**Background**

Workshops, market halls and boatyards need a wall-mounted socket distribution board with a breaker window. It splits one three-phase supply among several pin-and-sleeve outlets, and lets the user reset a tripped breaker. It often hangs on a column beside a gangway, over wet floors. Wholesalers stock it without breakers, and the installer fits their own.

We make low-voltage wiring gear. We have a toolroom, presses, automatic lathes, moulding machines and assembly lines. Our suppliers cover castings, sheet cabinets, extrusions, plating, springs, seals, printing, cable and fasteners.

**Goals**

- Two 230 V 2P+E outlets and one 400 V 3P+N+E outlet, each 32 A, 6 h, sharing 32 A a phase.
- A breaker pole for every outlet phase, and one module spare.
- The breaker window opens past 90 degrees with at most 40 N and stays open by itself.
- Outlet lids shut by themselves. Opened, they leave room for a gloved hand round the plug.
- The installer connects only the supply and the breakers. Later the board can be opened on the wall with no loose parts to hold.

**Constraints**

- 20,000 boards a year, at a factory cost of at most 45 euros.
- At most 140 mm wide, and 155 mm deep with the lids shut. Height is free.
- Opened lids and window stay within the board's width, clear of passing trolleys.
- At most 2.5 kg without breakers, so that one person can hold it up while fixing it.
- IP44 when shut; surroundings up to 40 °C.
- A wire coming loose inside must not make the outside live.
- A plug may need 150 N to pull out, and the board must bear that.
- Must fit: IEC 60309-2 plugs, DIN 43880 breakers (18 mm a module) on an IEC 60715 35 mm rail, an M32 x 1.5 cable gland, and supply wires up to 10 mm².
- Assembly to EN 61439.

# The design

**What the brief asks of the box**

The two 230 V outlets need one breaker pole each and the 400 V outlet three. With the spare that makes six modules, 108 mm wide. The mechanical load is a 150 N pull on a plug, which has to travel from the contacts to the wall. The electrical load is up to 32 A through any live contact, in air that starts at 40 °C.

**One column, breakers on top**

A blue outlet's lid with its hinge is about 86 mm wide, so two side by side need 172 mm against the 140 allowed. Height is free, so the outlets stand in one column at a pitch of 106, with the breakers above them. The box is 122 wide and 500 high.

**Why the outlets lean**

The lids hinge on the left and open 110 degrees. On a straight outlet in the middle of the board, the red lid would then reach 78 mm to the left, outside even a 140 mm board. Stopping it at 95 degrees would keep it inside, but would cut the gap between the blue lid's tip and the plug's shroud from about 38 to 19 mm, too little for a glove.

I lean the outlets 15 degrees to the right instead. The opened red lid stands 5 degrees past square to the wall and reaches 52 mm from the middle, inside the half-width of 61. A lean of 30 degrees, with the lid's tab as far off the plate, would put the red lid 70 mm in front of the cover and make the board 160 deep. At 15 degrees it stands 49 mm out, and the total is 139.

**A plastic shell**

A steel shell of 1 mm over 0.25 m² weighs 2.0 kg. That leaves 0.5 kg for outlets, brass and copper, and a loose wire would make it live if its earth failed. Base and cover are therefore moulded in flame-retardant PC-ABS, with base walls of 3 mm and a cover face of 2.5. Nylon takes up water and swells, which a half-metre sealing rim cannot afford.

Screws that can be touched from outside end in blind plastic. The flange screws have 1.4 mm of boss beyond their holes, and the cover screws' inserts sit in pillars with 2 mm left behind them. Caps cover the wall screws.

**Sealing and opening the cover**

A tongue 3.4 high on the base enters a groove 5 deep in the cover. That leaves 1.6 mm for a 2.5 mm sponge cord, a squeeze of 36%. The cover's screw tubes stand on the heads of the brass inserts, so tightening cannot crush the cord further.

Six captive M4 screws hold the cover. Once undone, it turns to the left and hangs on two polyurethane straps. Even if they carried the whole 2.1 kg, the stress beside their holes would be 21 N / (2 x 12.8 mm²) = 0.8 MPa. The outlet wires are clamped in a comb on the base and have slack beyond it, so none has to be undone.

**The breaker window**

A window hinged at the side would swing past the board's edge when opened beyond square. Hinged at the top it stays inside, but it would fall shut. Two barbed tongues therefore click over a ridge as it reaches its stop at 100 degrees.

Two snap arms below hold it shut. Each is about 2.2 thick at its root and 14 long to its barb, and bends 0.8 mm: a strain of 1.5 x 2.2 x 0.8 / 14² = 1.3%, which polycarbonate stands repeatedly. I estimate 30 N at the grip.

The fascia starts with two modules open. The other four are closed by scored strips, half a module each.

**One plate for both outlet sizes**

Moulding the barrels into the cover would save screws, but they lean against the cover's draw and have to be blue and red. They are separate housings on a common flange. The opening in the plate behind them takes either barrel, so one mould makes all 60,000 plates a year. That choice serves the cost limit.

The pull runs from the carrier through one screw to the retainer, which bears on the housing's floor from behind. It goes on through four flange screws (150 / 4 = 38 N each) into the plate, through four plate screws into the cover, and through the cover's six screws into the base. Ribs 8.5 deep stiffen the plate along its opening.

**Contacts**

Each sleeve is turned brass with four fingers and a ring spring. A contact rolled from 1 mm strip would need an added nut for its terminal screw, while the turned tail gives the M4 thread 4.25 mm of metal. The weakest finger section is 13 mm², so 32 A makes 2.5 A/mm². The price is a lot of swarf.

I estimate that each sleeve grips its pin with 55 N. With a dry friction of 0.5, five sleeves need 5 x 55 x 0.5 = 138 N. The earth sleeve stands 4 mm further forward than the others, so earth makes first. Carriers and retainers are flame-retardant PA6, which stands the warmth of the contacts.

**Lids that shut**

The hinges are upright, so gravity does not close the lids. A torsion spring gives 225 Nmm shut and 465 open, which is 3 to 6 N at the blue lid's tab. The barrel's rim is chamfered to a lip 0.6 wide, so that this small force still presses into the foam.

**Wiring and heat**

Loose leads would leave the installer sorting eleven ends. They are connected in the factory to a row of five phase terminals, an earth bar and a neutral bar, all with entries for 10 mm² feeds. The brass sits 4 mm inside its nylon cells, so at the cells' mouths the surface path round the 1.1 mm wall between two phases is 4 + 1.1 + 4 = 9 mm.

With breakers the board loses about 22 W. Over 0.19 m² of free wall at 6 W/m²K the air inside rises by 19 K, to about 60 °C. Ordinary 70 °C wire would have little left for its own heating, so the outlet wires are 6 mm² rated for 90 °C.

**Making it at 20,000 a year**

- Base, cover, plates, window, terminal carrier, wire clamp and the outlets' nylon parts are injection moulded, with draft. The housings draw along the socket's axis, so their flange edges lean 16 degrees.
- Flat seals, straps and labels are die-cut.
- Terminals are sawn from brass bar, drilled and tapped.
- The rail is punched and roll-formed; the lid springs are wound from wire.
- Screws, inserts, hinge pins, spacer sleeves, O-rings, sealing cord, caps and the M32 plug are bought.

**Order of assembly**

1. Spring the sleeves, load them into carrier and housing, and close each outlet with its retainer. Connect its wires.
2. Fit seals, plates, straps and window to the cover, then the outlets, then their springs and lids.
3. Fit inserts, entry plug, rail and terminal row to the base.
4. Lay the cover open beside the base, connect the wires to the row and clamp them in the comb. Screw the straps to the base, and test earth, phase order and insulation.
5. Close the six screws.

**Check against the brief**

- Outlets: as asked; plug fit to be tested with gauges.
- Breakers: met, six modules for five poles.
- Window: met on angle, 100 degrees. The 40 N limit and the hold-open are to be tested.
- Lids: closing and glove room to be tested. The blue tab's edge is only 9 mm off the plate, tight for a glove; if fingers can't get under it, the blue barrel must be longer.
- Installer's connections: met, all eleven outlet wires come connected.
- Opening on the wall: met with captive screws and straps. Two terminal screws of the red outlet can be reached only with that outlet unscrewed.
- Volume: not shown. The processes suit it, but lathe time for 11 x 20,000 = 220,000 sleeves a year has to be worked out.
- Cost: not costed; parts and labour must be added up against the 45 euros before moulds are ordered. The common plate, sawn terminals and die-cut seals serve it.
- Width: met, 122 mm of 140. Depth: met, 139 mm of 155 over the red lid.
- Opened lids and window within the width: met, the red lid reaches 52 mm from the middle and the window 57.5, against 61.
- Mass: met, 2.11 kg of 2.5.
- IP44: to be tested, above all along the 261 mm of rim between cover screws. It is lost while the window is open.
- 40 °C: to be tested, and open for the breakers. Calibrated at 30 °C, they carry less than 32 A in air of 60 °C. Their makers' tables give the loss; to keep 32 A, the board needs breakers calibrated for the air inside, as more cooling surface can't bring that below 40 °C.
- Loose wire: met by the plastic shell, provided the installer presses in the caps and fits a plastic gland.
- 150 N pull: to be tested, both as the force a plug needs and as a load on the board.
- Rail, breakers, gland and 10 mm² feeds: met, with a 35 mm rail, 18 mm modules, a 32.3 mm hole and 5.5 mm bores.
- EN 61439: to be tested.

Some weak spots remain. Nothing in the board limits the sum of the outlets, so the supply needs a breaker of 32 A at most, and a residual current device. No interlock stops a plug being pulled under load, so the outlets' breaking capacity must be tested to IEC 60309-1. A plug that stands more than about 90 mm out of the red outlet leans past the board's right edge. Whether the gangway allows that is a question for the buyer; if not, the lean must shrink.

design.py (build123d, millimetres) builds the pieces and their assembly, and ends with product, the parts list, where each made piece names the folder of its shop programs. Its other words: bodies: what moves as one, the first standing still; joins: how the copies of a body hold; joints: a tree, each at 0 in the pose drawn; after: joints that move first; holds_by: the pair that keeps a setting, or hand, or load; stops: copies that meet at the end of a range; followers: pushed along until they touch; springs: their two ends; order: each copy with the way it comes from, and how far; show: about six seconds of the product at work; stands: false if it is held, hung or bolted down; mounted: what a wall, door or bench holds; window: a spring in windows of both bodies; limbs: a latch, tab or flap that bends as part of its piece; yearly: how many are made in a year; spec: the ratings, loads, sizes and flows of such a product; tools: tool points with their payload; harnesses: wires and cables with their ends, holds and runs, cut to length. Part 1 of 2:

FILE: design.py
"""Socket distribution board: a window for six breaker modules over three angled 32 A outlets.

The outlets come wired to a terminal row. The installer adds supply cable, gland and five 32 A breaker poles,
which fill five of the fascia's six modules. The three outlets share 32 A a phase (the assembly's rating to EN 61439), so the
supply must come through a breaker of 32 A at most and a residual current device. The box is all-insulated.
"""
from collections import namedtuple
from math import acos, cos, hypot, radians, sin, sqrt, tan

from build123d import *

# Pieces are drawn with x to the right, y up and z toward the user; the cover's face is z = 0.

DRAFT, PIN_PLAY, KNURL = 0.6, 0.3, 0.2
CUT = Mode.SUBTRACT

# Enclosure
WIDTH, HEIGHT, CORNER, EDGE = 122, 500, 14, 4
SEAM, BACK = -20, -90
WALL, BASE_WALL = 2.5, 3
COVER_DRAFT, BASE_DRAFT, PILLAR_DRAFT = 3, 1.5, 1.1
FLOOR = BACK + BASE_WALL
MIDDLE = [(0, HEIGHT / 2)]
RIM, LIP, GROOVE = 4.6, 1.15, 5  # grooved rim of the cover
TONGUE_T, TONGUE_H, CORD = 1.3, 3.4, 2.5  # the groove grips a sponge cord, and the tongue squeezes it by a third
OUTLET_Y, OUTLET_PITCH = 280, 106
FIELDS = [(0, OUTLET_Y - k * OUTLET_PITCH) for k in range(3)]
PILLAR_X, PILLAR_END, PILLAR_D = 45.5, 12, 10
PILLAR_Y = OUTLET_Y - OUTLET_PITCH / 2
PILLARS = [(s * PILLAR_X, y) for y in (PILLAR_END, PILLAR_Y, HEIGHT - PILLAR_END) for s in (-1, 1)]
SCREW_SEAT, SCREW_WELL = -8, 7.4
SCREW_L, WAIST_D, WAIST_L = 20, 3, 13.5  # captive M4 cover screws, tightened to 0.6 Nm
INSERT_D, INSERT_L, INSERT_HEAD, INSERT_HEAD_T = 5.6, 8, 7.1, 0.8  # the cover's tubes stand on the inserts' heads
SCREW_CORD, PLUG_D, PLUG_CORD, RING_SET = 1, 32, 1.5, 0.8  # O-rings are squeezed to this part of their cord
ENTRY_D, ENTRY_Z = 32.3, -56  # IEC 62444 gland hole M32
FIXINGS = [(s * 38, y) for y in (32, HEIGHT - 32) for s in (-1, 1)]  # wall screws
CAP_D, CAP_WELL = 13, 8
SPRUE_D, SPRUES = 4.5, [(0, OUTLET_Y - 1.5 * OUTLET_PITCH), (0, 340)]  # the cover is fed from inside, into its face

# Two straps hang from pillars of the base and carry the unscrewed cover, which turns to the left on them
STRAP_X, STRAP_L, STRAP_W, STRAP_T = -50, 65, 10, 2
STRAP_BOSSES = [(STRAP_X, y) for _, y in FIELDS[::2]]
STRAP_PILLARS = [(x, y + STRAP_L) for x, y in STRAP_BOSSES]

# Hood and window
HOOD = [(-5, 119.6, 349, 498.6), (15, 119.2, 361.3, 496), (35, 118.8, 366, 492.5)]  # z, width, lower and upper edge
HOOD_CORNER, HOOD_WALL = 13, 3.6
CROWN_Z, CROWN_R = 34, 300
WINDOW_W, WINDOW_H, WINDOW_R, WINDOW_Y, PANE = 115, 110, 10, 423, 2
RECESS_W, LINTEL_R = WINDOW_W + 1, 5
SILL, LINTEL = WINDOW_Y - WINDOW_H / 2 - 0.8, WINDOW_Y + WINDOW_H / 2 + 2.3  # the upper edge needs room to swing in
LEDGE_Z, LEDGE_LOW, LEDGE_HIGH, HINGE_FLOOR, GRIP_FLOOR, CATCH_FLOOR = 23, 384.5, 459.5, 7, 20.5, 12
PIVOT_Y, PIVOT_Z, PIVOT_D, PIVOT_L, WINDOW_OPEN = 43, 21.5, 3, 14, 100  # hinge pins
EYE_X, EYE_T, EYE_R, EYE_GAP = 52.7, 3.8, 3.8, 0.4  # each eye of the window turns between two lugs of the cover
STAY_X, STAY_W, STAY_T, STAY_Z, STAY_ROOT = 3.3, 4.5, 1.2, 18.5, 26.5  # two barbed tongues keep the flap open
STAY_BARB, STAY_BITE, STAY_FREE = 1.2, 0.35, 6
CATCH_X, CATCH_Y, CATCH_W, CATCH_T, CATCH_Z = 41, -33.2, 7, 2, 15.5  # catch arms inside the seal
CATCH_ROOT, CATCH_FREE, CATCH_RAMP, CATCH_BITE = 29.5, 4.5, 40, 0.8  # about 30 N at the grip frees them
CATCH_LIP = WINDOW_Y + CATCH_Y + CATCH_BITE
GRIP_W, GRIP_H, GRIP_X, GRIP_Y, GRIP_Z = 28, 9.5, 18, -46, 23
RAIL_Y, FASCIA_Z, FASCIA_T = 422, -4, 2
MODULE, MODULES, OPEN_MODULES, NOSE, SHOULDER = 18, 6, 2, 46, 44.5  # DIN 43880
MODULE_PLAY, SCORE_ROOT, SCORE_DEPTH = 0.2, 0.5, 1.1  # a score's root lies wholly outside the modules that it frees
WELL_W, WELL_H = 110, 66
FOAM, FOAM_SET = 2, 1.4  # flat seals of soft sponge, free and under about 17 kPa

# Rail, IEC 60715 TH35-7.5
RAIL_L, RAIL_W, RAIL_H, RAIL_T, RAIL_TROUGH, RAIL_BEND = 110, 35, 7.5, 1, 27, 0.8
SLOT_L, SLOT_W, SLOT_PITCH, SLOTS = 15, 5.3, 25, 4
RAIL_Z = FASCIA_Z - FASCIA_T - SHOULDER - RAIL_H
RAIL_SCREWS = [(s * 42, RAIL_Y) for s in (-1, 1)]

# Terminal row: earth bar, a phase terminal for each of the installer's five breaker poles, neutral bar
ROW_Y = 310  # 50 under the breakers, for the bends of their links
BLOCK_W, BLOCK_L, BLOCK_H, BORE_Z = 8, 25, 12, 4  # two DIN 46228 ferrules of 12 lie end to end
WIRE_BORE, FEED_BORE = 4.5, 5.5  # for ferrules of 6 and 10 mm2
CLAMP_D, CLAMP_Y, FERRULE = 4, 6, 0.5  # M4 screws; tight on a ferrule, their tips stand this far from the bore's axis
SLEEVE_SCREW_L, ROW_SCREW_L = 6, 10
PHASE_PITCH, BAR_X, BAR_WAYS, WAY_PITCH = 10, 37, 3, 7
PHASES = [k * PHASE_PITCH for k in range(-2, 3)]
WAYS = sorted(PHASES + [s * BAR_X + k * WAY_PITCH for s in (-1, 1) for k in (-1, 0, 1)])
ROW_SCREWS = [(x, -CLAMP_Y) for x in WAYS] + [(x, CLAMP_Y) for x in (-BAR_X, *PHASES, BAR_X)]
ROW_EARS, ROOF, CELL_PLAY, CELL_MOUTH, CHIMNEY = [(s * 46, 20) for s in (-1, 1)], 2, 0.3, 4, 5
BLOCK_Z = FLOOR + ROOF + CELL_PLAY
ROW_TOP, WIRE_Z = BLOCK_Z + BLOCK_H + 2 * CELL_PLAY, BLOCK_Z + BORE_Z
COMB_Y, COMB_SLOT, COMB_X = 270, 4.55, 51
COMB_TOP = WIRE_Z + COMB_SLOT / 2

# Socket plates and outlet flanges
PLATE_W, PLATE_H, PLATE_R, PLATE_GAP = 108, 95, 8.5, 0.7
PLATE_SEAT, LEDGE_T = -WALL - FOAM_SET, 2
BOSS_D, BOSS_Z, PILOT, CLEARANCE = 7.2, -11, 2.8, 3.9  # for 3.5 tapping screws
OPENING_W, OPENING_H = 84, 76  # in the cover behind each plate
PLATE_SCREWS = [(sx * 44, sy * 32) for sx in (-1, 1) for sy in (-1, 1)]
CUTOUT_W, CUTOUT_H, CUTOUT_X, NOTCH_X = 75.5, 69.2, -2.4, 40.9
FLANGE_W, FLANGE_H, FLANGE_R, FLANGE_T, FLANGE_RIM, SPOT = 91, 78.5, 6.5, 5, 1, 1
FLANGE_SCREWS = [(sx * 30, sy * 30) for sx in (-1, 1) for sy in (-1, 1)]
PAD_L, PAD_W, PAD_OUT = 12, 6, 1.2  # the flange screws clamp through these pads, not through foam
MARK_D, MARK_PITCH, MARKS = 2, 5, 3

# Outlets, IEC 60309-2 32 A 6 h; z = 0 is the mouth, and the keyway lies toward +x
Outlet = namedtuple("Outlet", "name poles collar insert circle keyway reach offset")  # radii; the mouth stands reach out of the flange, on an axis offset from its middle
BLUE = Outlet("Blue", 3, 29.6, 23.3, 12.5, 35.5, 17, 3.6)
RED = Outlet("Red", 5, 32.65, 26.25, 15.15, 39.15, 30, -2)
OUTLETS = [BLUE, BLUE, RED]
TILT, BARREL, SEAL_LIP, PLUG_DEPTH, KEYWAY_W = 15, 1.8, 0.6, 46, 7.6
REAR = -PLUG_DEPTH - 2
RETAINER_T, RETAINER_LAP, POCKET_FLOOR, FLOAT = 3, 3, 2, 0.45  # the sleeves float in its pockets
INSERT_Z, TIE_Z, KEY_W = -1, -20, 5  # carrier's face, its screw boss and its key
LIVE, EARTH = 6, 8  # plug pins
MOUTH_Z = {LIVE: -18, EARTH: -14}  # earth makes first
PINCH, RELIEF, TUBE = 0.2, 0.2, 1.8  # a sleeve's contact land under the pin; the bore behind it and the tube over it
LAND, LEAD_IN, SLIT_W, SLIT_L = 5.5, 1.2, 0.8, 22
TAIL_D, TAIL_L, TAIL_FLAT, CLAMP_Z = 13, 14, 5, 5.5  # the flat keys the sleeve in its pocket
TAIL_Z = REAR - 2 - TAIL_L  # the tails lie sunk in the retainer, for creepage
RING_WIRE, RING_COILS, RING_PITCH, RING_PRELOAD = 0.5, 2, 0.9, 15  # with the fingers it presses a pin by about 55 N
RING_SINK, RING_BACK, RING_SEAT = 0.25, 3.5, 3  # the groove for that spring
SKIRT_Z, SKIRT_GAP, SKIRT_T, LID_TOP, LID_FIELD = -2, 0.4, 1.5, 4, 0.8
NIB_D, NIB_OUT = 4, 1.3
LABEL_W, LABEL_H, LABEL_T = 21, 32, 0.2
HINGE_Z, HINGE_D, HINGE_L, LUG_R, LUG_T = -5.6, 3, 42, 4.2, 2.7
KNUCKLE_W, KNUCKLE_R, CHEEK, LID_OPEN = 35.6, 8.2, 3, 110
SPRING_WIRE, SPRING_R, SPRING_COILS, SPRING_PITCH = 1.6, 5, 16, 1.7  # 225 Nmm shut, 465 Nmm and 1150 MPa open
SPRING_LEGS, SPRING_PRELOAD = (10, 7), 105
ARBOR_D, ARBOR_L = 7.5, 28  # a spacer sleeve guides the coil, and leaves it room to close as it is wound
LEG_RIB_W, LEG_RIB_Y = 4.4, 13.2  # the fixed leg stays on its rib over the end play of lid and spring
SPRING_L, SPRING_OUT = SPRING_COILS * SPRING_PITCH, SPRING_R + SPRING_WIRE / 2


def slab(w, h, r, z0, z1, at=((0, 0),), draft=DRAFT, mode=Mode.ADD):
    """Rounded rectangles on z0, extruded to z1 and narrowing by the draft."""
    with BuildSketch(*[Plane((x, y, z0), (1, 0, 0), (0, 0, z1 - z0)) for x, y in at]) as outline:
        RectangleRounded(w, h, r) if r else Rectangle(w, h)
    for face in outline.sketch.faces():
        extrude(face, abs(z1 - z0), taper=draft, mode=mode)


def post(d, z0, z1, at=((0, 0),), draft=DRAFT, mode=Mode.ADD):
    """Round bosses or cored holes, d across on z0 and narrowing toward z1."""
    with BuildSketch(*[Plane((x, y, z0), (1, 0, 0), (0, 0, z1 - z0)) for x, y in at]) as outline:
        Circle(d / 2)
    extrude(outline.sketch, abs(z1 - z0), taper=draft, mode=mode)


def band(w, h, r, wide, z0, z1, at=((0, 0),), draft=0):
    """A closed rib, groove or gasket, given by its outside and its width on z0."""
    with BuildPart(mode=Mode.PRIVATE) as loop:
        slab(w, h, r, z0, z1, at, draft)
        hole = wide - lean(abs(z1 - z0), draft)
        slab(w - 2 * hole, h - 2 * hole, r - hole, z1, z0, at, draft, CUT)
    return loop.part


def lean(height, draft=DRAFT):
    return height * tan(radians(draft))


def pair(x, y=0):
    return [(-x, y), (x, y)]


def in_fields(points):
    return [(x, y + field) for _, field in FIELDS for x, y in points]


def in_row(points):
    return [(x, y + ROW_Y) for x, y in points]


def across(y0, y1, z0, z1, draft=DRAFT):
    """Takes a strip away over the whole width."""
    slab(WIDTH, y1 - y0, 0, z0, z1, [(0, (y0 + y1) / 2)], draft, CUT)


def crown(under=0, y=0):
    """The cylinder on which the hood's front and the window lie."""
    return Solid.make_cylinder(CROWN_R - under, 2 * WIDTH, Plane((-WIDTH, y, CROWN_Z - CROWN_R), (0, 0, -1), (1, 0, 0)))


def prism(plane, corners, length, mode=Mode.ADD):
    """A polygon, extruded evenly to both sides of its plane."""
    with BuildSketch(plane) as outline:
        Polygon(*corners, align=None)
    extrude(outline.sketch, length / 2, both=True, mode=mode)


def swung(y, z):
    """Where a point of the window lies in the cover when the flap is open."""
    arm = Vector(y - PIVOT_Y, z - PIVOT_Z).rotate(Axis.Z, -WINDOW_OPEN)
    return WINDOW_Y + PIVOT_Y + arm.X, PIVOT_Z + arm.Y


def hood(wall=0):
    with BuildPart() as body:
        for z, w, low, high in HOOD:
            with BuildSketch(Plane((0, (low + high) / 2, z))):
                RectangleRounded(w - 2 * wall, high - low - 2 * wall, HOOD_CORNER - wall)
        loft()
        add(crown(wall, WINDOW_Y), mode=Mode.INTERSECT)
        if not wall:
            fillet(body.faces().sort_by(Axis.Z)[-1].edges(), 0.8)
    return body.part


def well(wall=0):
    """The hollow in front of the fascia; with a wall, it spans the hood."""
    low, high = NOSE / 2 + 1.5 + wall, WELL_H / 2 + 1.3 * wall
    inner, outer = MODULES * MODULE / 2 + MODULE_PLAY + SCORE_ROOT + 2 * wall, WELL_W / 2 + 2 * wall
    with BuildPart() as body:
        for plane, a, b, mode in ((Plane.YZ, low, high, Mode.ADD), (Plane.XZ, inner, outer, Mode.INTERSECT)):
            prism(plane, [(-a, FASCIA_Z - wall), (a, FASCIA_Z - wall), (b, LEDGE_Z), (-b, LEDGE_Z)], WIDTH, mode)
    return Pos(0, RAIL_Y) * body.part


def cover_room():
    """The inside of the cover, behind its recesses."""
    with BuildPart() as room:
        slab(WIDTH - 2 * RIM, HEIGHT - 2 * RIM, CORNER - RIM, SEAM, -WALL, MIDDLE)
        add(hood(HOOD_WALL))
        add(well(FASCIA_T), mode=CUT)
        across(LEDGE_LOW, LEDGE_HIGH, CROWN_Z, GRIP_FLOOR - LEDGE_T)
        across(LEDGE_HIGH - LEDGE_T, LINTEL + HOOD_WALL, CROWN_Z, HINGE_FLOOR - WALL)
        across(SILL - 20, LEDGE_LOW + WALL, CROWN_Z, GRIP_FLOOR - LEDGE_T)
        slab(CATCH_W + 5, 6.4, 0, LEDGE_Z, CATCH_FLOOR - LEDGE_T, pair(CATCH_X, CATCH_LIP), mode=CUT)
        slab(PLATE_W + 9, PLATE_H + 2 * (PLATE_GAP + LEDGE_T), PLATE_R + 5, 0, PLATE_SEAT - LEDGE_T, FIELDS, mode=CUT)
        # Screw tubes; ribs tie those at the ends to the walls
        post(SCREW_WELL + 4, CROWN_Z, SEAM, PILLARS, mode=CUT)
        slab(2.8, 8, 0, CROWN_Z, SCREW_SEAT - 1, pair(PILLAR_X, 5) + pair(PILLAR_X, HEIGHT - 5), mode=CUT)
        # Stubs of the sprues, and bosses for the straps
        post(SPRUE_D, 0, SEAM, SPRUES, 1, CUT)
        post(BOSS_D + 0.4, 0, SEAM + STRAP_T, STRAP_BOSSES, mode=CUT)
        post(PILOT, SEAM + STRAP_T, PLATE_SEAT - LEDGE_T + 0.4, STRAP_BOSSES)
    return room.part


def recess():
    """Under the window: hinge trough, gasket ledge, and room for the grips."""
    top, pivot = WINDOW_H / 2, WINDOW_Y + PIVOT_Y
    stop_y, stop_z = swung(top, CROWN_Z - CROWN_R + sqrt((CROWN_R - PANE) ** 2 - top ** 2))
    y, z = swung(top + STAY_BARB - STAY_BITE, STAY_Z + 0.6)
    with BuildPart() as lugs:
        for x, wide in ((EYE_X - EYE_T - EYE_GAP, EYE_T), (EYE_X + 1.5 * EYE_T + EYE_GAP, 2 * EYE_T)):
            slab(wide, 11, 0, HINGE_FLOOR, LEDGE_Z, pair(x, stop_y - 5.5))
            slab(wide, 2 * (stop_y - pivot), 0, HINGE_FLOOR, PIVOT_Z + EYE_R, pair(x, pivot))
    with BuildPart() as room:
        slab(RECESS_W, LINTEL - SILL, WINDOW_R + 0.5, CROWN_Z + 1, HINGE_FLOOR, [(0, (SILL + LINTEL) / 2)])
        slab(RECESS_W, 30, LINTEL_R, CROWN_Z + 1, HINGE_FLOOR, [(0, LINTEL - 15)])
        across(LEDGE_LOW, LEDGE_HIGH, HINGE_FLOOR, LEDGE_Z)
        across(SILL - 5, WINDOW_Y, HINGE_FLOOR, GRIP_FLOOR)
        # Hinge lugs, ribs that stop the open flap's upper edge, and the ridge for its tongues
        add(lugs.part, mode=CUT)
        slab(40, WALL, 0, HINGE_FLOOR, stop_z + 2.5, pair(EYE_X - EYE_T - 20, stop_y - WALL / 2), mode=CUT)
        prism(Plane.YZ, [(y - 0.1, HINGE_FLOOR), (y + 1.5 * (z - HINGE_FLOOR), HINGE_FLOOR), (y, z)], 2 * (STAY_X + STAY_W), CUT)
    return room.part


def catch_notch():
    """The section of a catch's pocket in the well's lower wall; a slot from behind forms the ramp that the barb rests under"""
    slot, back = CATCH_BITE + 0.6, CATCH_FLOOR - 2 * LEDGE_T
    corners = [(-0.1, LEDGE_Z), (0, CATCH_Z), (-slot, CATCH_Z - lean(slot, CATCH_RAMP)), (-slot - 0.1, back), (0.3, back), (0.2, CATCH_FLOOR), (4, CATCH_FLOOR), (4, LEDGE_Z)]
    return [(CATCH_LIP + y, z) for y, z in corners]


def make_cover():
    cups, root = in_fields(PLATE_SCREWS), FASCIA_Z - SCORE_DEPTH
    with BuildPart() as cover:
        slab(WIDTH, HEIGHT, CORNER, SEAM, 0, MIDDLE, COVER_DRAFT)
        fillet(cover.edges().group_by(Axis.Z)[-1], EDGE)
        add(hood())
        add(cover_room(), mode=CUT)
        # Socket fields with cups for the plates' bosses, screw wells with a bore for the O-ring, gasket groove
        slab(OPENING_W, OPENING_H, 3, PLATE_SEAT, BOSS_Z, FIELDS, mode=CUT)
        post(BOSS_D + 4.4, PLATE_SEAT, BOSS_Z - LEDGE_T, cups)
        slab(PLATE_W + 2 * PLATE_GAP, PLATE_H + 2 * PLATE_GAP, PLATE_R + PLATE_GAP, 0, PLATE_SEAT, FIELDS, mode=CUT)
        post(BOSS_D + 0.4, PLATE_SEAT, BOSS_Z, cups, mode=CUT)
        post(CLEARANCE, BOSS_Z, BOSS_Z - LEDGE_T, cups, mode=CUT)
        post(SCREW_WELL + 2 * lean(CROWN_Z - SCREW_SEAT), CROWN_Z, SCREW_SEAT, PILLARS, mode=CUT)
        post(WAIST_D + 2 * RING_SET * SCREW_CORD, SEAM, SCREW_SEAT - 2, PILLARS, mode=CUT)
        post(4.2, SCREW_SEAT - 2, SCREW_SEAT, PILLARS, mode=CUT)
        add(band(WIDTH - 2 * LIP, HEIGHT - 2 * LIP, CORNER - LIP, RIM - 2 * LIP, SEAM, SEAM + GROOVE, MIDDLE, DRAFT), mode=CUT)
        # Fascia with half-module break-out strips
        add(recess(), mode=CUT)
        add(well(), mode=CUT)
        slab(OPEN_MODULES * MODULE + 2 * MODULE_PLAY, NOSE, 0, FASCIA_Z, FASCIA_Z - FASCIA_T, [(0, RAIL_Y)], 0, CUT)
        for k in range(OPEN_MODULES + 1, MODULES + 1):
            x = k * MODULE / 2 + MODULE_PLAY
            for s in (-1, 1):
                prism(Plane((0, RAIL_Y, 0), (s, 0, 0), (0, -s, 0)), [(x - 2, FASCIA_Z), (x, root), (x + SCORE_ROOT, root), (x + SCORE_ROOT, FASCIA_Z)], NOSE)
        slab(MODULES * MODULE + 2 * (MODULE_PLAY + SCORE_ROOT), 2 * SCORE_ROOT, 0, FASCIA_Z, root, [(0, RAIL_Y + s * (NOSE / 2 + MODULE_PLAY)) for s in (-1, 1)], 10, CUT)
        for x, _ in pair(CATCH_X):
            prism(Plane.YZ.offset(x), catch_notch(), CATCH_W + 1.2, CUT)
        # Pin holes; side cores open them outward
        with Locations((0, WINDOW_Y + PIVOT_Y, PIVOT_Z)):
            Cylinder(PIVOT_D / 2, WIDTH, rotation=(0, 90, 0), mode=CUT)
    return cover.part


def make_cover_gasket():
    with BuildPart() as gasket:
        with BuildSketch(mode=Mode.PRIVATE) as loop:
            RectangleRounded(WIDTH - RIM, HEIGHT - RIM, CORNER - RIM / 2)
        with BuildSketch(Plane.XZ):
            with Locations(((WIDTH - RIM) / 2, 0)):
                Circle(CORD / 2)
        sweep(path=loop.wire())
    return gasket.part


def entry(side):
    """The middle of a cable entry on the base's top (1) or bottom (-1), z pointing out."""
    y = HEIGHT / 2 + side * (HEIGHT / 2 - lean(SEAM - ENTRY_Z, BASE_DRAFT))
    return Plane((0, y, ENTRY_Z), (1, 0, 0), (0, side, -lean(1, BASE_DRAFT)))


def make_base():
    with BuildPart() as knockout:
        post(ENTRY_D + 0.6, 0, 0.9 - BASE_WALL, draft=8)
        post(ENTRY_D - 2, 0.9 - BASE_WALL, -0.4, draft=8, mode=CUT)
    with BuildPart() as room:
        slab(WIDTH - 2 * BASE_WALL, HEIGHT - 2 * BASE_WALL, CORNER - BASE_WALL, SEAM, FLOOR, MIDDLE, BASE_DRAFT)
        fillet(room.edges().group_by(Axis.Z)[0], 1)
        # Pillars, joined to the walls
        root = PILLAR_D + 2 * lean(SEAM - FLOOR, PILLAR_DRAFT)
        slab(root, 2 * PILLAR_END + root, 5, FLOOR, SEAM, pair(PILLAR_X) + pair(PILLAR_X, HEIGHT), PILLAR_DRAFT, CUT)
        slab(WIDTH - 2 * PILLAR_X + root, root, 5, FLOOR, SEAM, pair(WIDTH / 2, PILLAR_Y), PILLAR_DRAFT, CUT)
        slab(WIDTH + 2 * STRAP_X + root, root, 5, FLOOR, SEAM, [(-WIDTH / 2, y) for _, y in STRAP_PILLARS], PILLAR_DRAFT, CUT)
        # Pockets between insert and wall
        slab(6, 5.6, 1, SEAM, SEAM - 10, pair(PILLAR_X + 8.5, PILLAR_Y))
        slab(5.6, 3.2, 1, SEAM, SEAM - 10, pair(PILLAR_X, 5.2) + pair(PILLAR_X, HEIGHT - 5.2))
    with BuildPart() as base:
        slab(WIDTH, HEIGHT, CORNER, SEAM, BACK, MIDDLE, BASE_DRAFT)
        fillet(base.edges().group_by(Axis.Z)[0], EDGE)
        chamfer(base.edges().group_by(Axis.Z)[-1], 0.3)
        add(room.part, mode=CUT)
        inset = BASE_WALL - TONGUE_T
        add(band(WIDTH - 2 * inset, HEIGHT - 2 * inset, CORNER - inset, TONGUE_T, SEAM, SEAM + TONGUE_H, MIDDLE, BASE_DRAFT))
        # Seats of the inserts; the pillars are cored from behind
        post(INSERT_D, SEAM, SEAM - 10, PILLARS, 0, CUT)
        post(INSERT_HEAD + 0.3, SEAM, SEAM - INSERT_HEAD_T, PILLARS, 0, CUT)
        post(PILOT, SEAM, SEAM - 10, STRAP_PILLARS, mode=CUT)
        slab(2.8, 5.6, 1, SEAM, SEAM - 10, [(x - 5.4, y) for x, y in STRAP_PILLARS], mode=CUT)
        slab(10, 8, 3.2, BACK, SEAM - 12, [(x - 1, y) for x, y in STRAP_PILLARS], mode=CUT)
        slab(8, 11.4, 3.2, BACK, SEAM - 12, pair(PILLAR_X, PILLAR_END - 1.5) + pair(PILLAR_X, HEIGHT - PILLAR_END + 1.5), mode=CUT)
        slab(14.4, 8, 3.2, BACK, SEAM - 12, pair(PILLAR_X + 3.2, PILLAR_Y), mode=CUT)
        # Ribbed rail bosses
        post(8.8, FLOOR, RAIL_Z, RAIL_SCREWS)
        slab(2, RAIL_TROUGH - 3, 0, FLOOR, RAIL_Z, RAIL_SCREWS)
        post(3.5, RAIL_Z, FLOOR, RAIL_SCREWS, mode=CUT)
        # Bosses of the terminal carrier; wire comb with the bosses of its clamp
        slab(2 * COMB_X, 2, 0, FLOOR, COMB_TOP, [(0, COMB_Y)])
        for top, bosses in ((ROW_TOP, in_row(ROW_EARS)), (COMB_TOP, pair(COMB_X, COMB_Y))):
            post(BOSS_D + 0.3, FLOOR, top, bosses)
            post(PILOT, top, FLOOR, bosses, mode=CUT)
        with BuildSketch(Plane.XZ.offset(-COMB_Y)):
            with Locations(*[(x, WIRE_Z + 5) for x in WAYS]):
                SlotCenterToCenter(10, COMB_SLOT, rotation=90)
        extrude(amount=2, both=True, mode=CUT)
        # Wells for the wall screws
        post(CAP_D + 4, FLOOR, FLOOR + CAP_WELL, FIXINGS)
        post(CAP_D, FLOOR + CAP_WELL, FLOOR, FIXINGS, 0, CUT)
        post(5.5, FLOOR, BACK, FIXINGS, mode=CUT)
        # Knockout on top; entry hole below
        add(entry(1) * knockout.part, mode=CUT)
        with Locations(entry(-1)):
            Cylinder(ENTRY_D / 2, 3 * BASE_WALL, mode=CUT)
    return base.part


def make_window():
    top = WINDOW_H / 2
    with BuildPart() as catch:  # ramps lead the barb in and out
        neck = CATCH_BITE + 0.2
        prism(Plane.YZ, [(-0.15, CATCH_ROOT + 1), (-0.05, LEDGE_Z), (neck, CATCH_Z + 2.5), (neck, CATCH_Z + lean(0.2, CATCH_RAMP)), (0, CATCH_Z - lean(CATCH_BITE, CATCH_RAMP)),
                         (0, CATCH_Z - 1.1), (neck, CATCH_Z - 3), (CATCH_T - 0.1, CATCH_Z - 3), (CATCH_T + 0.1, CATCH_ROOT + 1)], CATCH_W)
        slab(CATCH_W, 10, 0, CROWN_Z, CATCH_FLOOR, mode=Mode.INTERSECT)
    with BuildPart() as stay:
        prism(Plane.YZ, [(-STAY_T, STAY_ROOT + 1.5), (0.3 - STAY_T, STAY_Z - 1), (0.4, STAY_Z - 1), (STAY_BARB, STAY_Z - 0.3),
                         (STAY_BARB, STAY_Z), (0.1, STAY_Z + 1.3), (0, STAY_ROOT + 1.5)], STAY_W)
        slab(STAY_W, 10, 0, CROWN_Z, CATCH_FLOOR, mode=Mode.INTERSECT)
    with BuildPart() as eye:  # its web runs from the sealing rib to the upper edge
        with BuildSketch(Plane.YZ) as web:
            with Locations((PIVOT_Y, PIVOT_Z)):
                Polygon((-9.5, 12), (-9.5, 7.5), (-2.4, -EYE_R), (2.4, -EYE_R), (8, 4.5), (8, 12), align=None)
            fillet(web.vertices().group_by(Axis.Y)[0], EYE_R)
        extrude(amount=EYE_T, both=True)
        slab(EYE_T + 2 * lean(CROWN_Z - PIVOT_Z), 30, 0, CROWN_Z, HINGE_FLOOR, [(0, PIVOT_Y)], mode=Mode.INTERSECT)
    with BuildPart() as window:
        slab(WINDOW_W, WINDOW_H, WINDOW_R, LEDGE_Z, CROWN_Z + 1, draft=0)
        add(crown(), mode=Mode.INTERSECT)
        fillet(window.faces().sort_by(Axis.Z)[-1].edges(), 0.7)
        add(crown(PANE), mode=CUT)
        # Sealing rib, longer by the hinge's play
        add(band(WELL_W + 4.4, WELL_H + 4.4, 3.2, 1.4, CROWN_Z + 1, LEDGE_Z + FOAM_SET - PIN_PLAY / 2, [(0, RAIL_Y - WINDOW_Y)], DRAFT))
        # Two finger pockets, with a bridge to pinch between them
        slab(GRIP_W + 3, GRIP_H + 3, 3, CROWN_Z, GRIP_Z - 1.5, pair(GRIP_X, GRIP_Y))
        slab(GRIP_W, GRIP_H, 1.5, CROWN_Z, GRIP_Z, pair(GRIP_X, GRIP_Y), mode=CUT)
        for x, y, feature in ((EYE_X, 0, eye), (CATCH_X, CATCH_Y, catch), (STAY_X, top, stay)):
            with Locations(*pair(x, y)):
                add(feature.part)
        add(crown(), mode=Mode.INTERSECT)
        with Locations((0, PIVOT_Y, PIVOT_Z)):
            Cylinder((PIVOT_D + PIN_PLAY) / 2, WINDOW_W, rotation=(0, 90, 0), mode=CUT)
    return window.part


def make_window_gasket():
    return band(WELL_W + 5.6, WELL_H + 6.2, 4.1, 3.1, 0, FOAM)


def cutout(z0, z1):
    """The hole for either outlet's barrel and keyway."""
    with BuildSketch(Plane.XY.offset(z0)) as hole:
        with Locations((CUTOUT_X, 0)):
            SlotOverall(CUTOUT_W, CUTOUT_H)
        RectangleRounded(NOTCH_X, 12, 2, align=(Align.MIN, Align.CENTER))
    extrude(hole.sketch, z1 - z0, mode=CUT)


def make_socket_plate():
    with BuildPart() as plate:
        slab(PLATE_W, PLATE_H, PLATE_R, -WALL, 0)
        fillet(plate.edges().group_by(Axis.Z)[-1], 0.5)
        post(BOSS_D, -WALL, BOSS_Z, FLANGE_SCREWS + PLATE_SCREWS)
        post(PILOT, 0, BOSS_Z + 1.4, FLANGE_SCREWS, mode=CUT)
        post(PILOT, BOSS_Z, -WALL, PLATE_SCREWS, mode=CUT)
        cutout(-WALL, 0)
        # Ribs along the cutout carry the plug's pull
        slab(77, 1.6, 0, -WALL, BOSS_Z, [(0, s * (CUTOUT_H + OPENING_H) / 4) for s in (-1, 1)])
        # Drilling marks for larger flanges
        steps = [(k * MARK_PITCH, 0) for k in range(MARKS)] + [(0, k * MARK_PITCH) for k in range(1, MARKS)]
        post(MARK_D, 0, -1, [p for u, v in steps for s in (-1, 1) for p in pair(FLANGE_W / 2 + 0.5 - u, s * (FLANGE_H / 2 - 0.4 - v))], mode=CUT)
    return plate.part


def make_plate_gasket():
    return band(PLATE_W + 1, PLATE_H + 1, PLATE_R + 0.5, 5, 0, FOAM)


def pads(z, over=0, draft=0):
    """Takes a slot away across each flange screw, from z down to the plate."""
    with BuildSketch(Plane((0, 0, z), (1, 0, 0), (0, 0, -1))) as slots:
        with PolarLocations(hypot(*FLANGE_SCREWS[0]) + PAD_OUT, len(FLANGE_SCREWS), 45):
            SlotOverall(PAD_L + over, PAD_W + over, rotation=90)
    extrude(slots.sketch, z, taper=draft, mode=CUT)


def make_flange_gasket():
    with BuildPart() as gasket:
        slab(FLANGE_W - 3, FLANGE_H - 3, FLANGE_R - 1.5, 0, FOAM, draft=0)
        cutout(0, FOAM)
        pads(FOAM, 0.3)
    return gasket.part


def mouth(o):
    """An outlet's own frame, seen from the middle of its plate."""
    return Pos(o.offset, 0, FLANGE_T) * Rot(0, TILT, 0) * Pos(0, 0, o.reach)


def hinge_x(o):
    return -(o.collar + BARREL + SPRING_OUT + 0.6)


def poles(o):
    """Pin size and place of each pole: earth at the keyway, then clockwise the phases and neutral."""
    return [(LIVE if k else EARTH, Rot(0, 0, -k * 360 / o.poles) * Pos(o.circle, 0)) for k in range(o.poles)]


def spot(place):
    return [(place.position.X, place.position.Y)]


def make_housing(o):
    foot, x = Plane(mouth(o).inverse()), hinge_x(o)
    deep, grow = -55, lean(55)
    stop = x + SPRING_OUT + 3 - lean(HINGE_Z - SPRING_LEGS[0] - deep)
    with BuildPart() as flange:  # its faces lean by more than the tilt, to draw along the socket's axis
        slab(FLANGE_W, FLANGE_H, FLANGE_R, 0, FLANGE_T, draft=TILT + 1)
        fillet(flange.edges().group_by(Axis.Z)[-1], 1)
    with BuildPart() as seats:
        slab(FLANGE_W - 2 * FLANGE_RIM, FLANGE_H - 2 * FLANGE_RIM, FLANGE_R - FLANGE_RIM, 0, FOAM_SET, draft=TILT + 1)
        pads(FOAM_SET, draft=TILT + 1)
        post(6.2, 0, FLANGE_T - SPOT, FLANGE_SCREWS, TILT + 1)
        post(9, FLANGE_T, FLANGE_T - SPOT, FLANGE_SCREWS, TILT + 1)
    with BuildPart() as housing:
        # Hinge lugs, and ribs that take the spring's leg and stop the lid's heel
        slab(18, LUG_T + 2 * lean(HINGE_Z - deep), 0, deep, SKIRT_Z - 0.4, [(x - LUG_R + 8.5, s * (HINGE_L - LUG_T) / 2) for s in (-1, 1)])
        fillet(housing.edges().filter_by(Axis.Y).group_by(Axis.Z)[-1].group_by(Axis.X)[0], 3.5)
        slab(6, LEG_RIB_W, 0, deep, HINGE_Z - 4, [(stop, s * LEG_RIB_Y) for s in (-1, 1)])
        slab(6, 12, 0, deep, HINGE_Z - 4, [(stop, 0)])
        # Barrel with its keyway; the rim is a narrow lip, which the lid's spring can press into the seal
        post(2 * (o.collar + BARREL + grow), deep, 0)
        slab(20, KEYWAY_W + 2 * (BARREL + grow), 2.8, deep, 0, [(o.keyway + BARREL + grow - 10, 0)])
        chamfer(housing.edges().group_by(Axis.Z)[-1], BARREL - SEAL_LIP)
        split(bisect_by=foot)
        add(foot * flange.part)
        add(foot * seats.part, mode=CUT)
        # Behind the flange
        post(2 * (o.collar + BARREL) - 0.1, -1, REAR)
        slab(20, KEYWAY_W + 2 * BARREL - 0.1, 2.2, -1, REAR, [(o.keyway + 1.3 - 10, 0)])
        post(2 * o.collar, 0, -PLUG_DEPTH, mode=CUT)
        slab(20, KEYWAY_W, 0, 0, -PLUG_DEPTH, [(o.keyway - 10, 0)], mode=CUT)
        post(2 * (o.insert - 0.4), -PLUG_DEPTH, REAR, mode=CUT)
        slab(4, KEY_W, 0, REAR, -PLUG_DEPTH, [(-o.insert, 0)])
        with Locations((x, 0, HINGE_Z)):
            Cylinder(HINGE_D / 2, 2 * HINGE_L, rotation=(90, 0, 0), mode=CUT)
    return housing.part


def make_carrier(o):
    foot, inner, end, shoulder = o.insert + lean(PLUG_DEPTH + INSERT_Z), INSERT_Z - 2.2, REAR + 0.3, TAIL_Z + TAIL_L + FLOAT
    with BuildPart() as carrier:
        post(2 * foot, -PLUG_DEPTH, INSERT_Z)
        fillet(carrier.edges().group_by(Axis.Z)[-1], 1)
        post(2 * (o.insert - 0.55), -PLUG_DEPTH, end)
        post(2 * (foot - 2.1), end, inner, mode=CUT)
        slab(6, KEY_W + 0.3, 0, end, -PLUG_DEPTH, [(-o.insert, 0)], mode=CUT)
        post(BOSS_D, inner, TIE_Z)
        post(PILOT, TIE_Z, inner, mode=CUT)
        for pin, place in poles(o):
            with BuildPart(mode=Mode.PRIVATE) as rib:
                slab(o.insert - o.circle - 0.6, 1.8, 0, inner, 6 - PLUG_DEPTH, [((o.insert - o.circle - 0.6) / 2, 0)])
            add(place * rib.part)
            post(pin + 6.4, inner, shoulder, spot(place))
            post(pin + 3.8, shoulder, inner, spot(place), mode=CUT)
            post(pin + 0.8, INSERT_Z, inner, spot(place), 0, CUT)
            post(pin + 2, INSERT_Z, INSERT_Z - 1, spot(place), 45, CUT)
    return carrier.part


def tail_pocket():
    with BuildPart() as pocket:
        post(TAIL_D + 2 * FLOAT, REAR, TAIL_Z)
        slab(TAIL_D, 4, 0, TAIL_Z, REAR - RETAINER_T, [(0, TAIL_FLAT + 0.3 + 2)], mode=CUT)
    return pocket.part


def make_retainer(o):
    end = TAIL_Z - POCKET_FLOOR
    with BuildPart() as retainer:
        post(2 * (o.insert + RETAINER_LAP), REAR, REAR - RETAINER_T)
        post(10.9, REAR, TIE_Z)
        post(8, REAR - RETAINER_T, TIE_Z - RETAINER_T, mode=CUT)
        post(CLEARANCE, TIE_Z - RETAINER_T, TIE_Z, mode=CUT)
        for _, place in poles(o):
            post(TAIL_D + 3.6, REAR - RETAINER_T, end, spot(place))
            add(place * tail_pocket(), mode=CUT)
            # Wire entry, and a slot for the terminal screw
            post(7, end, TAIL_Z, spot(place), mode=CUT)
            with BuildPart(mode=Mode.PRIVATE) as slot:
                slab(10, 4.8, 0, end, TAIL_Z + CLAMP_Z + 3, [(5, 0)])
            add(place * slot.part, mode=CUT)
    return retainer.part


def sleeve_length(pin):
    return MOUTH_Z[pin] - TAIL_Z


def make_sleeve(pin):
    """Four fingers grip the pin on a land at the mouth; behind it the bore clears the pin."""
    land, bore, tube, tail, wire = (pin - PINCH) / 2, (pin + RELIEF) / 2, (pin + TUBE) / 2, TAIL_D / 2, WIRE_BORE / 2
    top, bottom, drill, point = sleeve_length(pin), -PLUG_DEPTH - TAIL_Z, land - 0.05, tan(radians(20))
    with BuildPart() as sleeve:
        with BuildSketch(Plane.XZ):
            Polygon((wire, 0), (tail, 0), (tail, TAIL_L), (tube, TAIL_L), (tube, top - 0.2), (tube - 0.2, top),
                    (land + 0.4, top), (land, top - LEAD_IN), (land, top - LAND), (bore, top - LAND - 1),
                    (bore, bottom), (drill, bottom), (drill, bottom - 0.6), (wire, bottom - 0.6 - (drill - wire) * point), align=None)
            with Locations((tube, top - RING_BACK)):
                Rectangle(2 * RING_SINK, RING_SEAT, mode=CUT)
        revolve()
        with Locations((0, 0, top)):
            Box(SLIT_W, 2 * tail, 2 * SLIT_L, mode=CUT)
            Box(2 * tail, SLIT_W, 2 * SLIT_L, mode=CUT)
        slab(TAIL_D, 4, 0, 0, TAIL_L, [(0, TAIL_FLAT + 2)], 0, CUT)
        with BuildSketch(Plane.YZ):
            with Locations((0, CLAMP_Z)):
                Circle(CLAMP_D / 2)
        extrude(amount=tail, mode=CUT)
    return sleeve.part


def ring_radius(pin):
    return (pin + TUBE + RING_WIRE) / 2 - RING_SINK


def make_sleeve_spring(pin):
    with BuildPart() as ring:
        with BuildLine():
            coil = Helix(RING_PITCH, RING_COILS * RING_PITCH, ring_radius(pin), center=(0, 0, -RING_COILS * RING_PITCH / 2))
        with BuildSketch(Plane(coil @ 0, z_dir=coil % 0)):
            Circle(RING_WIRE / 2)
        sweep(is_frenet=True)
    return ring.part


def lid_outline(o, over, z):
    """A circle round the barrel, drawn out to a blunt tab over the keyway."""
    r, nose = o.collar + BARREL + over, 13.6 + over
    centre = o.keyway + BARREL + 0.7 + over - nose
    angle = acos((r - nose) / centre)
    a, b = (r * cos(angle), r * sin(angle)), (centre + nose * cos(angle), nose * sin(angle))
    with BuildSketch(Plane.XY.offset(z)) as outline:
        with BuildLine():
            ThreePointArc(a, (-r, 0), (a[0], -a[1]))
            Line((a[0], -a[1]), (b[0], -b[1]))
            ThreePointArc((b[0], -b[1]), (centre + nose, 0), b)
            Line(b, a)
        make_face()
    return outline.sketch


def make_lid(o):
    x, opened = hinge_x(o), radians(LID_OPEN)
    heel = HINGE_Z - (SPRING_OUT + 0.05 + KNUCKLE_R * cos(opened)) / sin(opened)
    with BuildPart() as knuckle:  # a hood over the spring, whose heel is the open stop
        with BuildSketch(Plane.XZ) as side:
            Polygon((x - KNUCKLE_R, heel), (x - 5, heel), (x - 2, HINGE_Z - 4.4), (x + 3.4, HINGE_Z - 4.4), (x + SPRING_OUT, SKIRT_Z), (x + 12, SKIRT_Z),
                    (x + 12, LID_TOP), (x - KNUCKLE_R, LID_TOP), (x - KNUCKLE_R - 0.1, SKIRT_Z), align=None)
            fillet(side.vertices().group_by(Axis.Y)[-1].sort_by(Axis.X)[0], 5.8)
        extrude(amount=KNUCKLE_W, both=True)
        with BuildSketch(Plane((x, 0, SKIRT_Z))):
            Rectangle(30, KNUCKLE_W)
        extrude(amount=10, both=True, taper=DRAFT, mode=Mode.INTERSECT)
        with BuildPart(mode=CUT) as pocket:
            slab(2 * SPRING_OUT + 0.9, KNUCKLE_W - 2 * CHEEK, 0, HINGE_Z - 5, LID_TOP - 2, [(x - 0.35, 0)])
            fillet(pocket.edges().group_by(Axis.Z)[-1].sort_by(Axis.X)[0], 4)
    with BuildPart() as lid:
        extrude(lid_outline(o, SKIRT_GAP + SKIRT_T, SKIRT_Z), LID_TOP - SKIRT_Z, taper=DRAFT)
        fillet(lid.edges().group_by(Axis.Z)[-1], 2)
        add(knuckle.part)
        if o is BLUE:  # a nib under the rim
            post(NIB_D, SKIRT_Z, LID_TOP - 2.2, [(0, NIB_D / 2 - NIB_OUT - o.collar - BARREL - SKIRT_GAP - SKIRT_T)])
        # Raised field in two rings
        post(2 * (o.collar - 2), LID_TOP, LID_TOP + LID_FIELD / 2, draft=60)
        post(2 * (o.collar - 8), LID_TOP + LID_FIELD / 2, LID_TOP + LID_FIELD, draft=60)
        extrude(lid_outline(o, SKIRT_GAP, SKIRT_Z), FOAM_SET - SKIRT_Z, taper=DRAFT, mode=CUT)
        post(2 * (o.collar - 7), FOAM_SET, FOAM_SET + LID_FIELD, draft=60, mode=CUT)
        # Hook that holds the plug's lug
        slab(3, 12, 1, FOAM_SET, -6, [(o.collar - 3.7, 0)])
        with Locations((x, 0, HINGE_Z)):
            Cylinder((HINGE_D + PIN_PLAY) / 2, HINGE_L, rotation=(90, 0, 0), mode=CUT)
    return lid.part


def make_lid_seal(o):
    with BuildPart() as seal:
        extrude(lid_outline(o, SKIRT_GAP - 0.1, 0), FOAM)
        post(2 * (o.collar - 1.4), 0, FOAM, draft=0, mode=CUT)
    return seal.part


def make_label():
    with BuildPart() as label:
        slab(LABEL_W, LABEL_H, 2, 0, LABEL_T, draft=0)
    return label.part


def make_lid_spring():
    with BuildPart() as spring:
        with BuildLine() as wire:
            coil = Helix(SPRING_PITCH, SPRING_L, SPRING_R, center=(0, 0, -SPRING_L / 2))
            leg = Line(coil @ 0 - (0, SPRING_LEGS[0]), coil @ 0)
            Line(coil @ 1, coil @ 1 + (0, SPRING_LEGS[1]))
        with BuildSketch(Plane(leg @ 0, z_dir=leg % 0)):
            Circle(SPRING_WIRE / 2)
        sweep(path=wire.wire())
    return spring.part


def make_spring_arbor():
    with BuildPart() as arbor:
        Cylinder(ARBOR_D / 2, ARBOR_L)
        Hole(HINGE_D / 2 + 0.1)
    return arbor.part


def make_rail():
    web, lip = (RAIL_TROUGH - RAIL_T) / 2, RAIL_H - RAIL_T / 2
    with BuildPart() as rail:
        with BuildSketch(Plane.YZ):
            with BuildLine():
                FilletPolyline((-RAIL_W / 2, lip), (-web, lip), (-web, RAIL_T / 2), (web, RAIL_T / 2), (web, lip), (RAIL_W / 2, lip), radius=RAIL_BEND + RAIL_T / 2)
            trace(line_width=RAIL_T)
        extrude(amount=RAIL_L / 2, both=True)
        with BuildSketch():
            with GridLocations(SLOT_PITCH, 0, SLOTS, 1):
                SlotOverall(SLOT_L, SLOT_W)
        extrude(amount=RAIL_T, mode=CUT)
    return rail.part


def block_bores(ways):
    """Place, side and size of a block's bores."""
    return [(0, 1, FEED_BORE), *[((k - (ways - 1) / 2) * WAY_PITCH, -1, WIRE_BORE) for k in range(ways)]]


def block_width(ways):
    return BLOCK_W + (ways - 1) * WAY_PITCH


def make_terminal(ways):
    """A brass block: one feed comes in from above, and each way takes an outlet's wire from below."""
    with BuildPart() as block:
        slab(block_width(ways), BLOCK_L, 0, 0, BLOCK_H, draft=0)
        for x, side, d in block_bores(ways):
            with Locations(Plane((x, 0, BORE_Z), z_dir=(0, -side, 0))):
                Cylinder(d / 2, BLOCK_L / 2, align=(Align.CENTER, Align.CENTER, Align.MAX), mode=CUT)
                Cone(d / 2, 0, 0.3 * d, align=(Align.CENTER, Align.CENTER, Align.MIN), mode=CUT)
            post(CLAMP_D, BLOCK_H, BORE_Z, [(x, side * CLAMP_Y)], 0, CUT)
    return block.part


def cells():
    """The blocks' rooms in their carrier, with entries for the collars of the feeds' ferrules."""
    high, end = BLOCK_H + 3 * CELL_PLAY, BLOCK_L / 2 + CELL_PLAY
    with BuildPart() as rooms:
        for places, ways, collar in ((PHASES, 1, 7.4), ((-BAR_X, BAR_X), BAR_WAYS, 9)):
            slab(block_width(ways) + 3 * CELL_PLAY, high, 0, -BLOCK_L / 2 - CELL_MOUTH, end, [(x, high / 2) for x in places])
            post(collar, end + WALL, end, [(x, ROW_TOP - WIRE_Z) for x in places])
    return Rot(-90, 0, 0) * rooms.part


def make_terminal_carrier():
    """The blocks slide into its cells from below; their screws stand in the chimneys and keep them there. z = 0 is the roof's underside."""
    w, low, high = 2 * BAR_X + block_width(BAR_WAYS) + 5, -BLOCK_L / 2 - CELL_MOUTH, BLOCK_L / 2 + CELL_PLAY + WALL
    with BuildPart() as carrier:
        slab(w, high - low, 1.5, 0, ROOF, [(0, (low + high) / 2)], 0)
        slab(9, 15, 4, 0, ROOF, [(x, y - 3) for x, y in ROW_EARS], 0)
        slab(w, high - low, 1.5, 0, FLOOR - ROW_TOP, [(0, (low + high) / 2)])
        post(7.6, ROOF, CHIMNEY, ROW_SCREWS)
        add(cells(), mode=CUT)
        post(4.6, CHIMNEY, -1, ROW_SCREWS, mode=CUT)
        post(CLEARANCE, ROOF, 0, ROW_EARS, mode=CUT)
    return carrier.part


def make_wire_clamp():  # a channel that shuts the comb over the wires
    with BuildPart() as clamp:
        slab(2 * COMB_X + 9, 12, 2, 0, ROOF)
        slab(2 * COMB_X, 1.6, 0, ROOF, 7, [(0, s * 4.8) for s in (-1, 1)])
        post(CLEARANCE, ROOF, 0, pair(COMB_X), mode=CUT)
    return clamp.part


def make_cover_strap():
    with BuildPart() as strap:
        with BuildSketch():
            SlotCenterToCenter(STRAP_L, STRAP_W, rotation=90)
            with GridLocations(0, STRAP_L, 1, 2):
                Circle(1.8, mode=CUT)
        extrude(amount=STRAP_T)
    return strap.part


def make_screw(d, length, head, high, pointed=True):
    """A cross-recessed tapping screw, or a cheese head screw."""
    with BuildPart() as screw:
        post(head, 0, high, draft=0)
        fillet(screw.edges().group_by(Axis.Z)[-1], 0.5 * high if pointed else 0.5)
        tip = 0.8 * d if pointed else 0.5
        post(d, 0, tip - length, draft=0)
        post(d, tip - length, -length, draft=26.5 if pointed else 45)
        slab(0.55 * head, 0.9, 0, high, 0.35 * high, draft=8, mode=CUT)
        slab(0.9, 0.55 * head, 0, high, 0.35 * high, draft=8, mode=CUT)
    return screw.part


def make_cover_screw():
    """The O-ring on its waist seals the well, and keeps the undone screw in the cover."""
    with BuildPart() as screw:
        add(make_screw(4, SCREW_L, 7, 2.6, pointed=False))
        post(5, 0, -WAIST_L, draft=0, mode=CUT)
        post(WAIST_D, 0, -WAIST_L, draft=0)
    return screw.part


def make_terminal_screw(length):
    with BuildPart() as screw:
        post(CLAMP_D, 0, -length, draft=0)
        chamfer(screw.edges().group_by(Axis.Z)[0], 0.45)
        with BuildSketch():
            RegularPolygon(1, 6, major_radius=False)
        extrude(amount=-2, mode=CUT)
    return screw.part


def make_pin(d, length, knurled):
    """A hinge pin with a straight knurl at one end."""
    with BuildPart() as pin:
        post(d, 0, length, draft=0)
        chamfer(pin.edges().filter_by(GeomType.CIRCLE), d / 10)
        with BuildSketch(Plane.XY.offset(length - knurled)):
            with PolarLocations((d - KNURL) / 2, 12):
                RegularPolygon(KNURL, 4)
        extrude(amount=knurled - d / 8)
    return pin.part


def make_o_ring(bore, cord):
    with BuildPart() as ring:
        Torus((bore + cord) / 2, cord / 2)
    return ring.part


def make_insert():  # its knurl is melted into the pillar
    with BuildPart() as insert:
        post(INSERT_D, 0, -INSERT_L, draft=0)
        post(INSERT_HEAD, 0, -INSERT_HEAD_T, draft=0)
        with BuildSketch():
            with PolarLocations(INSERT_D / 2, 16):
                RegularPolygon(KNURL, 4)
        extrude(amount=1 - INSERT_L)
        Hole(2)
    return insert.part


def make_cap():
    with BuildPart() as cap:
        post(CAP_D + 4, 0, 1.5, draft=10)
        for z in (0, -2):  # two barbs
            post(CAP_D + 0.6, z, z - 2, draft=12)
        post(CAP_D - 2.4, -4, 0, mode=CUT)
    return cap.part


def make_entry_plug():
    with BuildPart() as plug:
        post(PLUG_D + 7, 0, 3.5, draft=10)
        post(PLUG_D + 4, 0, RING_SET * PLUG_CORD, draft=0, mode=CUT)
        post(PLUG_D, RING_SET * PLUG_CORD, -11, draft=0)
        post(PLUG_D - 6, -11, 0, mode=CUT)
        slab(20, 2.5, 0, 3.5, 2, mode=CUT)
    return plug.part


def make_locknut():
    with BuildPart() as nut:
        with BuildSketch():
            RegularPolygon(20.5, 6, major_radius=False)
            Circle(PLUG_D / 2, mode=CUT)
        extrude(amount=-7)
    return nut.part


# Places in the product
FRONT = Pos(0, 0, 3) * Plane.XZ.location  # the blanking plug is the lowest point
PLATES = [FRONT * Pos(*field) for field in FIELDS]
SOCKETS = [(o, plate * mouth(o)) for o, plate in zip(OUTLETS, PLATES)]
HINGES = [at * Pos(hinge_x(o), 0, HINGE_Z) * Rot(90, 0, 0) for o, at in SOCKETS]
SLEEVES = [(n, pin, at * place * Pos(0, 0, TAIL_Z)) for n, (o, at) in enumerate(SOCKETS, 1) for pin, place in poles(o)]
ROW = FRONT * Pos(0, ROW_Y, BLOCK_Z)
PIVOTS = [FRONT * Pos(s * HOOD[-1][1] / 2, WINDOW_Y + PIVOT_Y, PIVOT_Z) * Rot(0, 90 * s, 0) for s in (-1, 1)]
ENTRY = FRONT * entry(-1).location


def placed(piece, points, z, turn=Rot()):
    return [FRONT * Pos(x, y, z) * turn * piece for x, y in points]


def on_outlets(kind, make, z=0):
    piece = make(kind)
    return [at * Pos(0, 0, z) * piece for o, at in SOCKETS if o is kind]


def on_sleeves(size, make, z=0):
    piece = make(size)
    return [at * Pos(0, 0, z) * piece for _, pin, at in SLEEVES if pin == size]

if __name__ == "__main__":
    screw, short_screw, strap_screw = make_screw(3.5, 13, 6.6, 2.9), make_screw(3.5, 9.5, 6.6, 2.9), make_screw(3.5, 9.5, 9, 2.6)
    clamp, label, spring, arbor = make_terminal_screw(SLEEVE_SCREW_L), make_label(), make_lid_spring(), make_spring_arbor()
    lid_pin, window_pin = make_pin(HINGE_D, HINGE_L, LUG_T), make_pin(PIVOT_D, PIVOT_L, EYE_T)
    phase, bar = make_terminal(1), make_terminal(BAR_WAYS)
    assembly = Compound(children=[
        FRONT * make_base(),  # Base-1
        FRONT * make_cover(),  # Cover-1
        *placed(make_cover_gasket(), MIDDLE, SEAM + GROOVE - CORD / 2),  # Cover gasket
        *placed(make_insert(), PILLARS, SEAM),  # Insert
        *placed(make_o_ring(WAIST_D, SCREW_CORD), PILLARS, SEAM + SCREW_CORD),  # Screw seal
        *placed(make_cover_screw(), PILLARS, SCREW_SEAT),  # Cover screw
        *placed(make_cover_strap(), STRAP_BOSSES, SEAM, Pos(0, STRAP_L / 2)),  # Cover strap
        *placed(strap_screw, STRAP_BOSSES, SEAM, Rot(180, 0, 0)),  # Strap screw
        *placed(strap_screw, STRAP_PILLARS, SEAM + STRAP_T),  # Strap screw
        FRONT * Pos(0, WINDOW_Y) * make_window(),  # Window-1
        FRONT * Pos(0, RAIL_Y, LEDGE_Z) * make_window_gasket(),  # Window gasket-1
        *[at * Pos(0, 0, -PIVOT_L) * window_pin for at in PIVOTS],  # Window pin
        *placed(make_socket_plate(), FIELDS, 0),  # Socket plate
        *placed(make_plate_gasket(), FIELDS, PLATE_SEAT),  # Plate gasket
        *placed(short_screw, in_fields(PLATE_SCREWS), BOSS_Z - LEDGE_T, Rot(180, 0, 0)),  # Plate screw
        *placed(make_flange_gasket(), FIELDS, 0),  # Flange gasket
        *placed(screw, in_fields(FLANGE_SCREWS), FLANGE_T - SPOT),  # Flange screw
        *on_outlets(BLUE, make_housing),  # Blue housing
        *on_outlets(RED, make_housing),  # Red housing
        *on_outlets(BLUE, make_carrier),  # Blue carrier
        *on_outlets(RED, make_carrier),  # Red carrier
        *on_outlets(BLUE, make_retainer),  # Blue retainer
        *on_outlets(RED, make_retainer),  # Red retainer
        *[at * Pos(0, 0, TIE_Z - RETAINER_T) * Rot(180, 0, 0) * screw for _, at in SOCKETS],  # Retainer screw
        *on_sleeves(LIVE, make_sleeve),  # Live sleeve
        *on_sleeves(EARTH, make_sleeve),  # Earth sleeve
        *on_sleeves(LIVE, make_sleeve_spring, sleeve_length(LIVE) - RING_BACK),  # Live sleeve spring
        *on_sleeves(EARTH, make_sleeve_spring, sleeve_length(EARTH) - RING_BACK),  # Earth sleeve spring
        *[at * Pos(FERRULE + SLEEVE_SCREW_L, 0, CLAMP_Z) * Rot(0, 90, 0) * clamp for _, _, at in SLEEVES],  # Sleeve screw
        *on_outlets(BLUE, make_lid),  # Blue lid
        *on_outlets(RED, make_lid),  # Red lid
        *on_outlets(BLUE, make_lid_seal, FOAM_SET - FOAM),  # Blue lid seal
        *on_outlets(RED, make_lid_seal, FOAM_SET - FOAM),  # Red lid seal
        *[at * Pos(0, 0, LID_TOP + LID_FIELD) * label for _, at in SOCKETS],  # Label
        *[at * spring for at in HINGES],  # Lid spring
        *[at * arbor for at in HINGES],  # Spring arbor
        *[at * Pos(0, 0, -HINGE_L / 2) * lid_pin for at in HINGES],  # Lid pin
        FRONT * Pos(0, RAIL_Y, RAIL_Z) * make_rail(),  # DIN rail-1
        *placed(make_screw(4.2, 13, 8, 3.5), RAIL_SCREWS, RAIL_Z + RAIL_T),  # Rail screw
        *[ROW * Pos(x, 0) * phase for x in PHASES],  # Phase terminal
        *[ROW * Pos(*at) * bar for at in pair(BAR_X)],  # Terminal bar
        *placed(make_terminal_screw(ROW_SCREW_L), in_row(ROW_SCREWS), WIRE_Z + FERRULE + ROW_SCREW_L),  # Terminal screw
        FRONT * Pos(0, ROW_Y, ROW_TOP) * make_terminal_carrier(),  # Terminal carrier-1
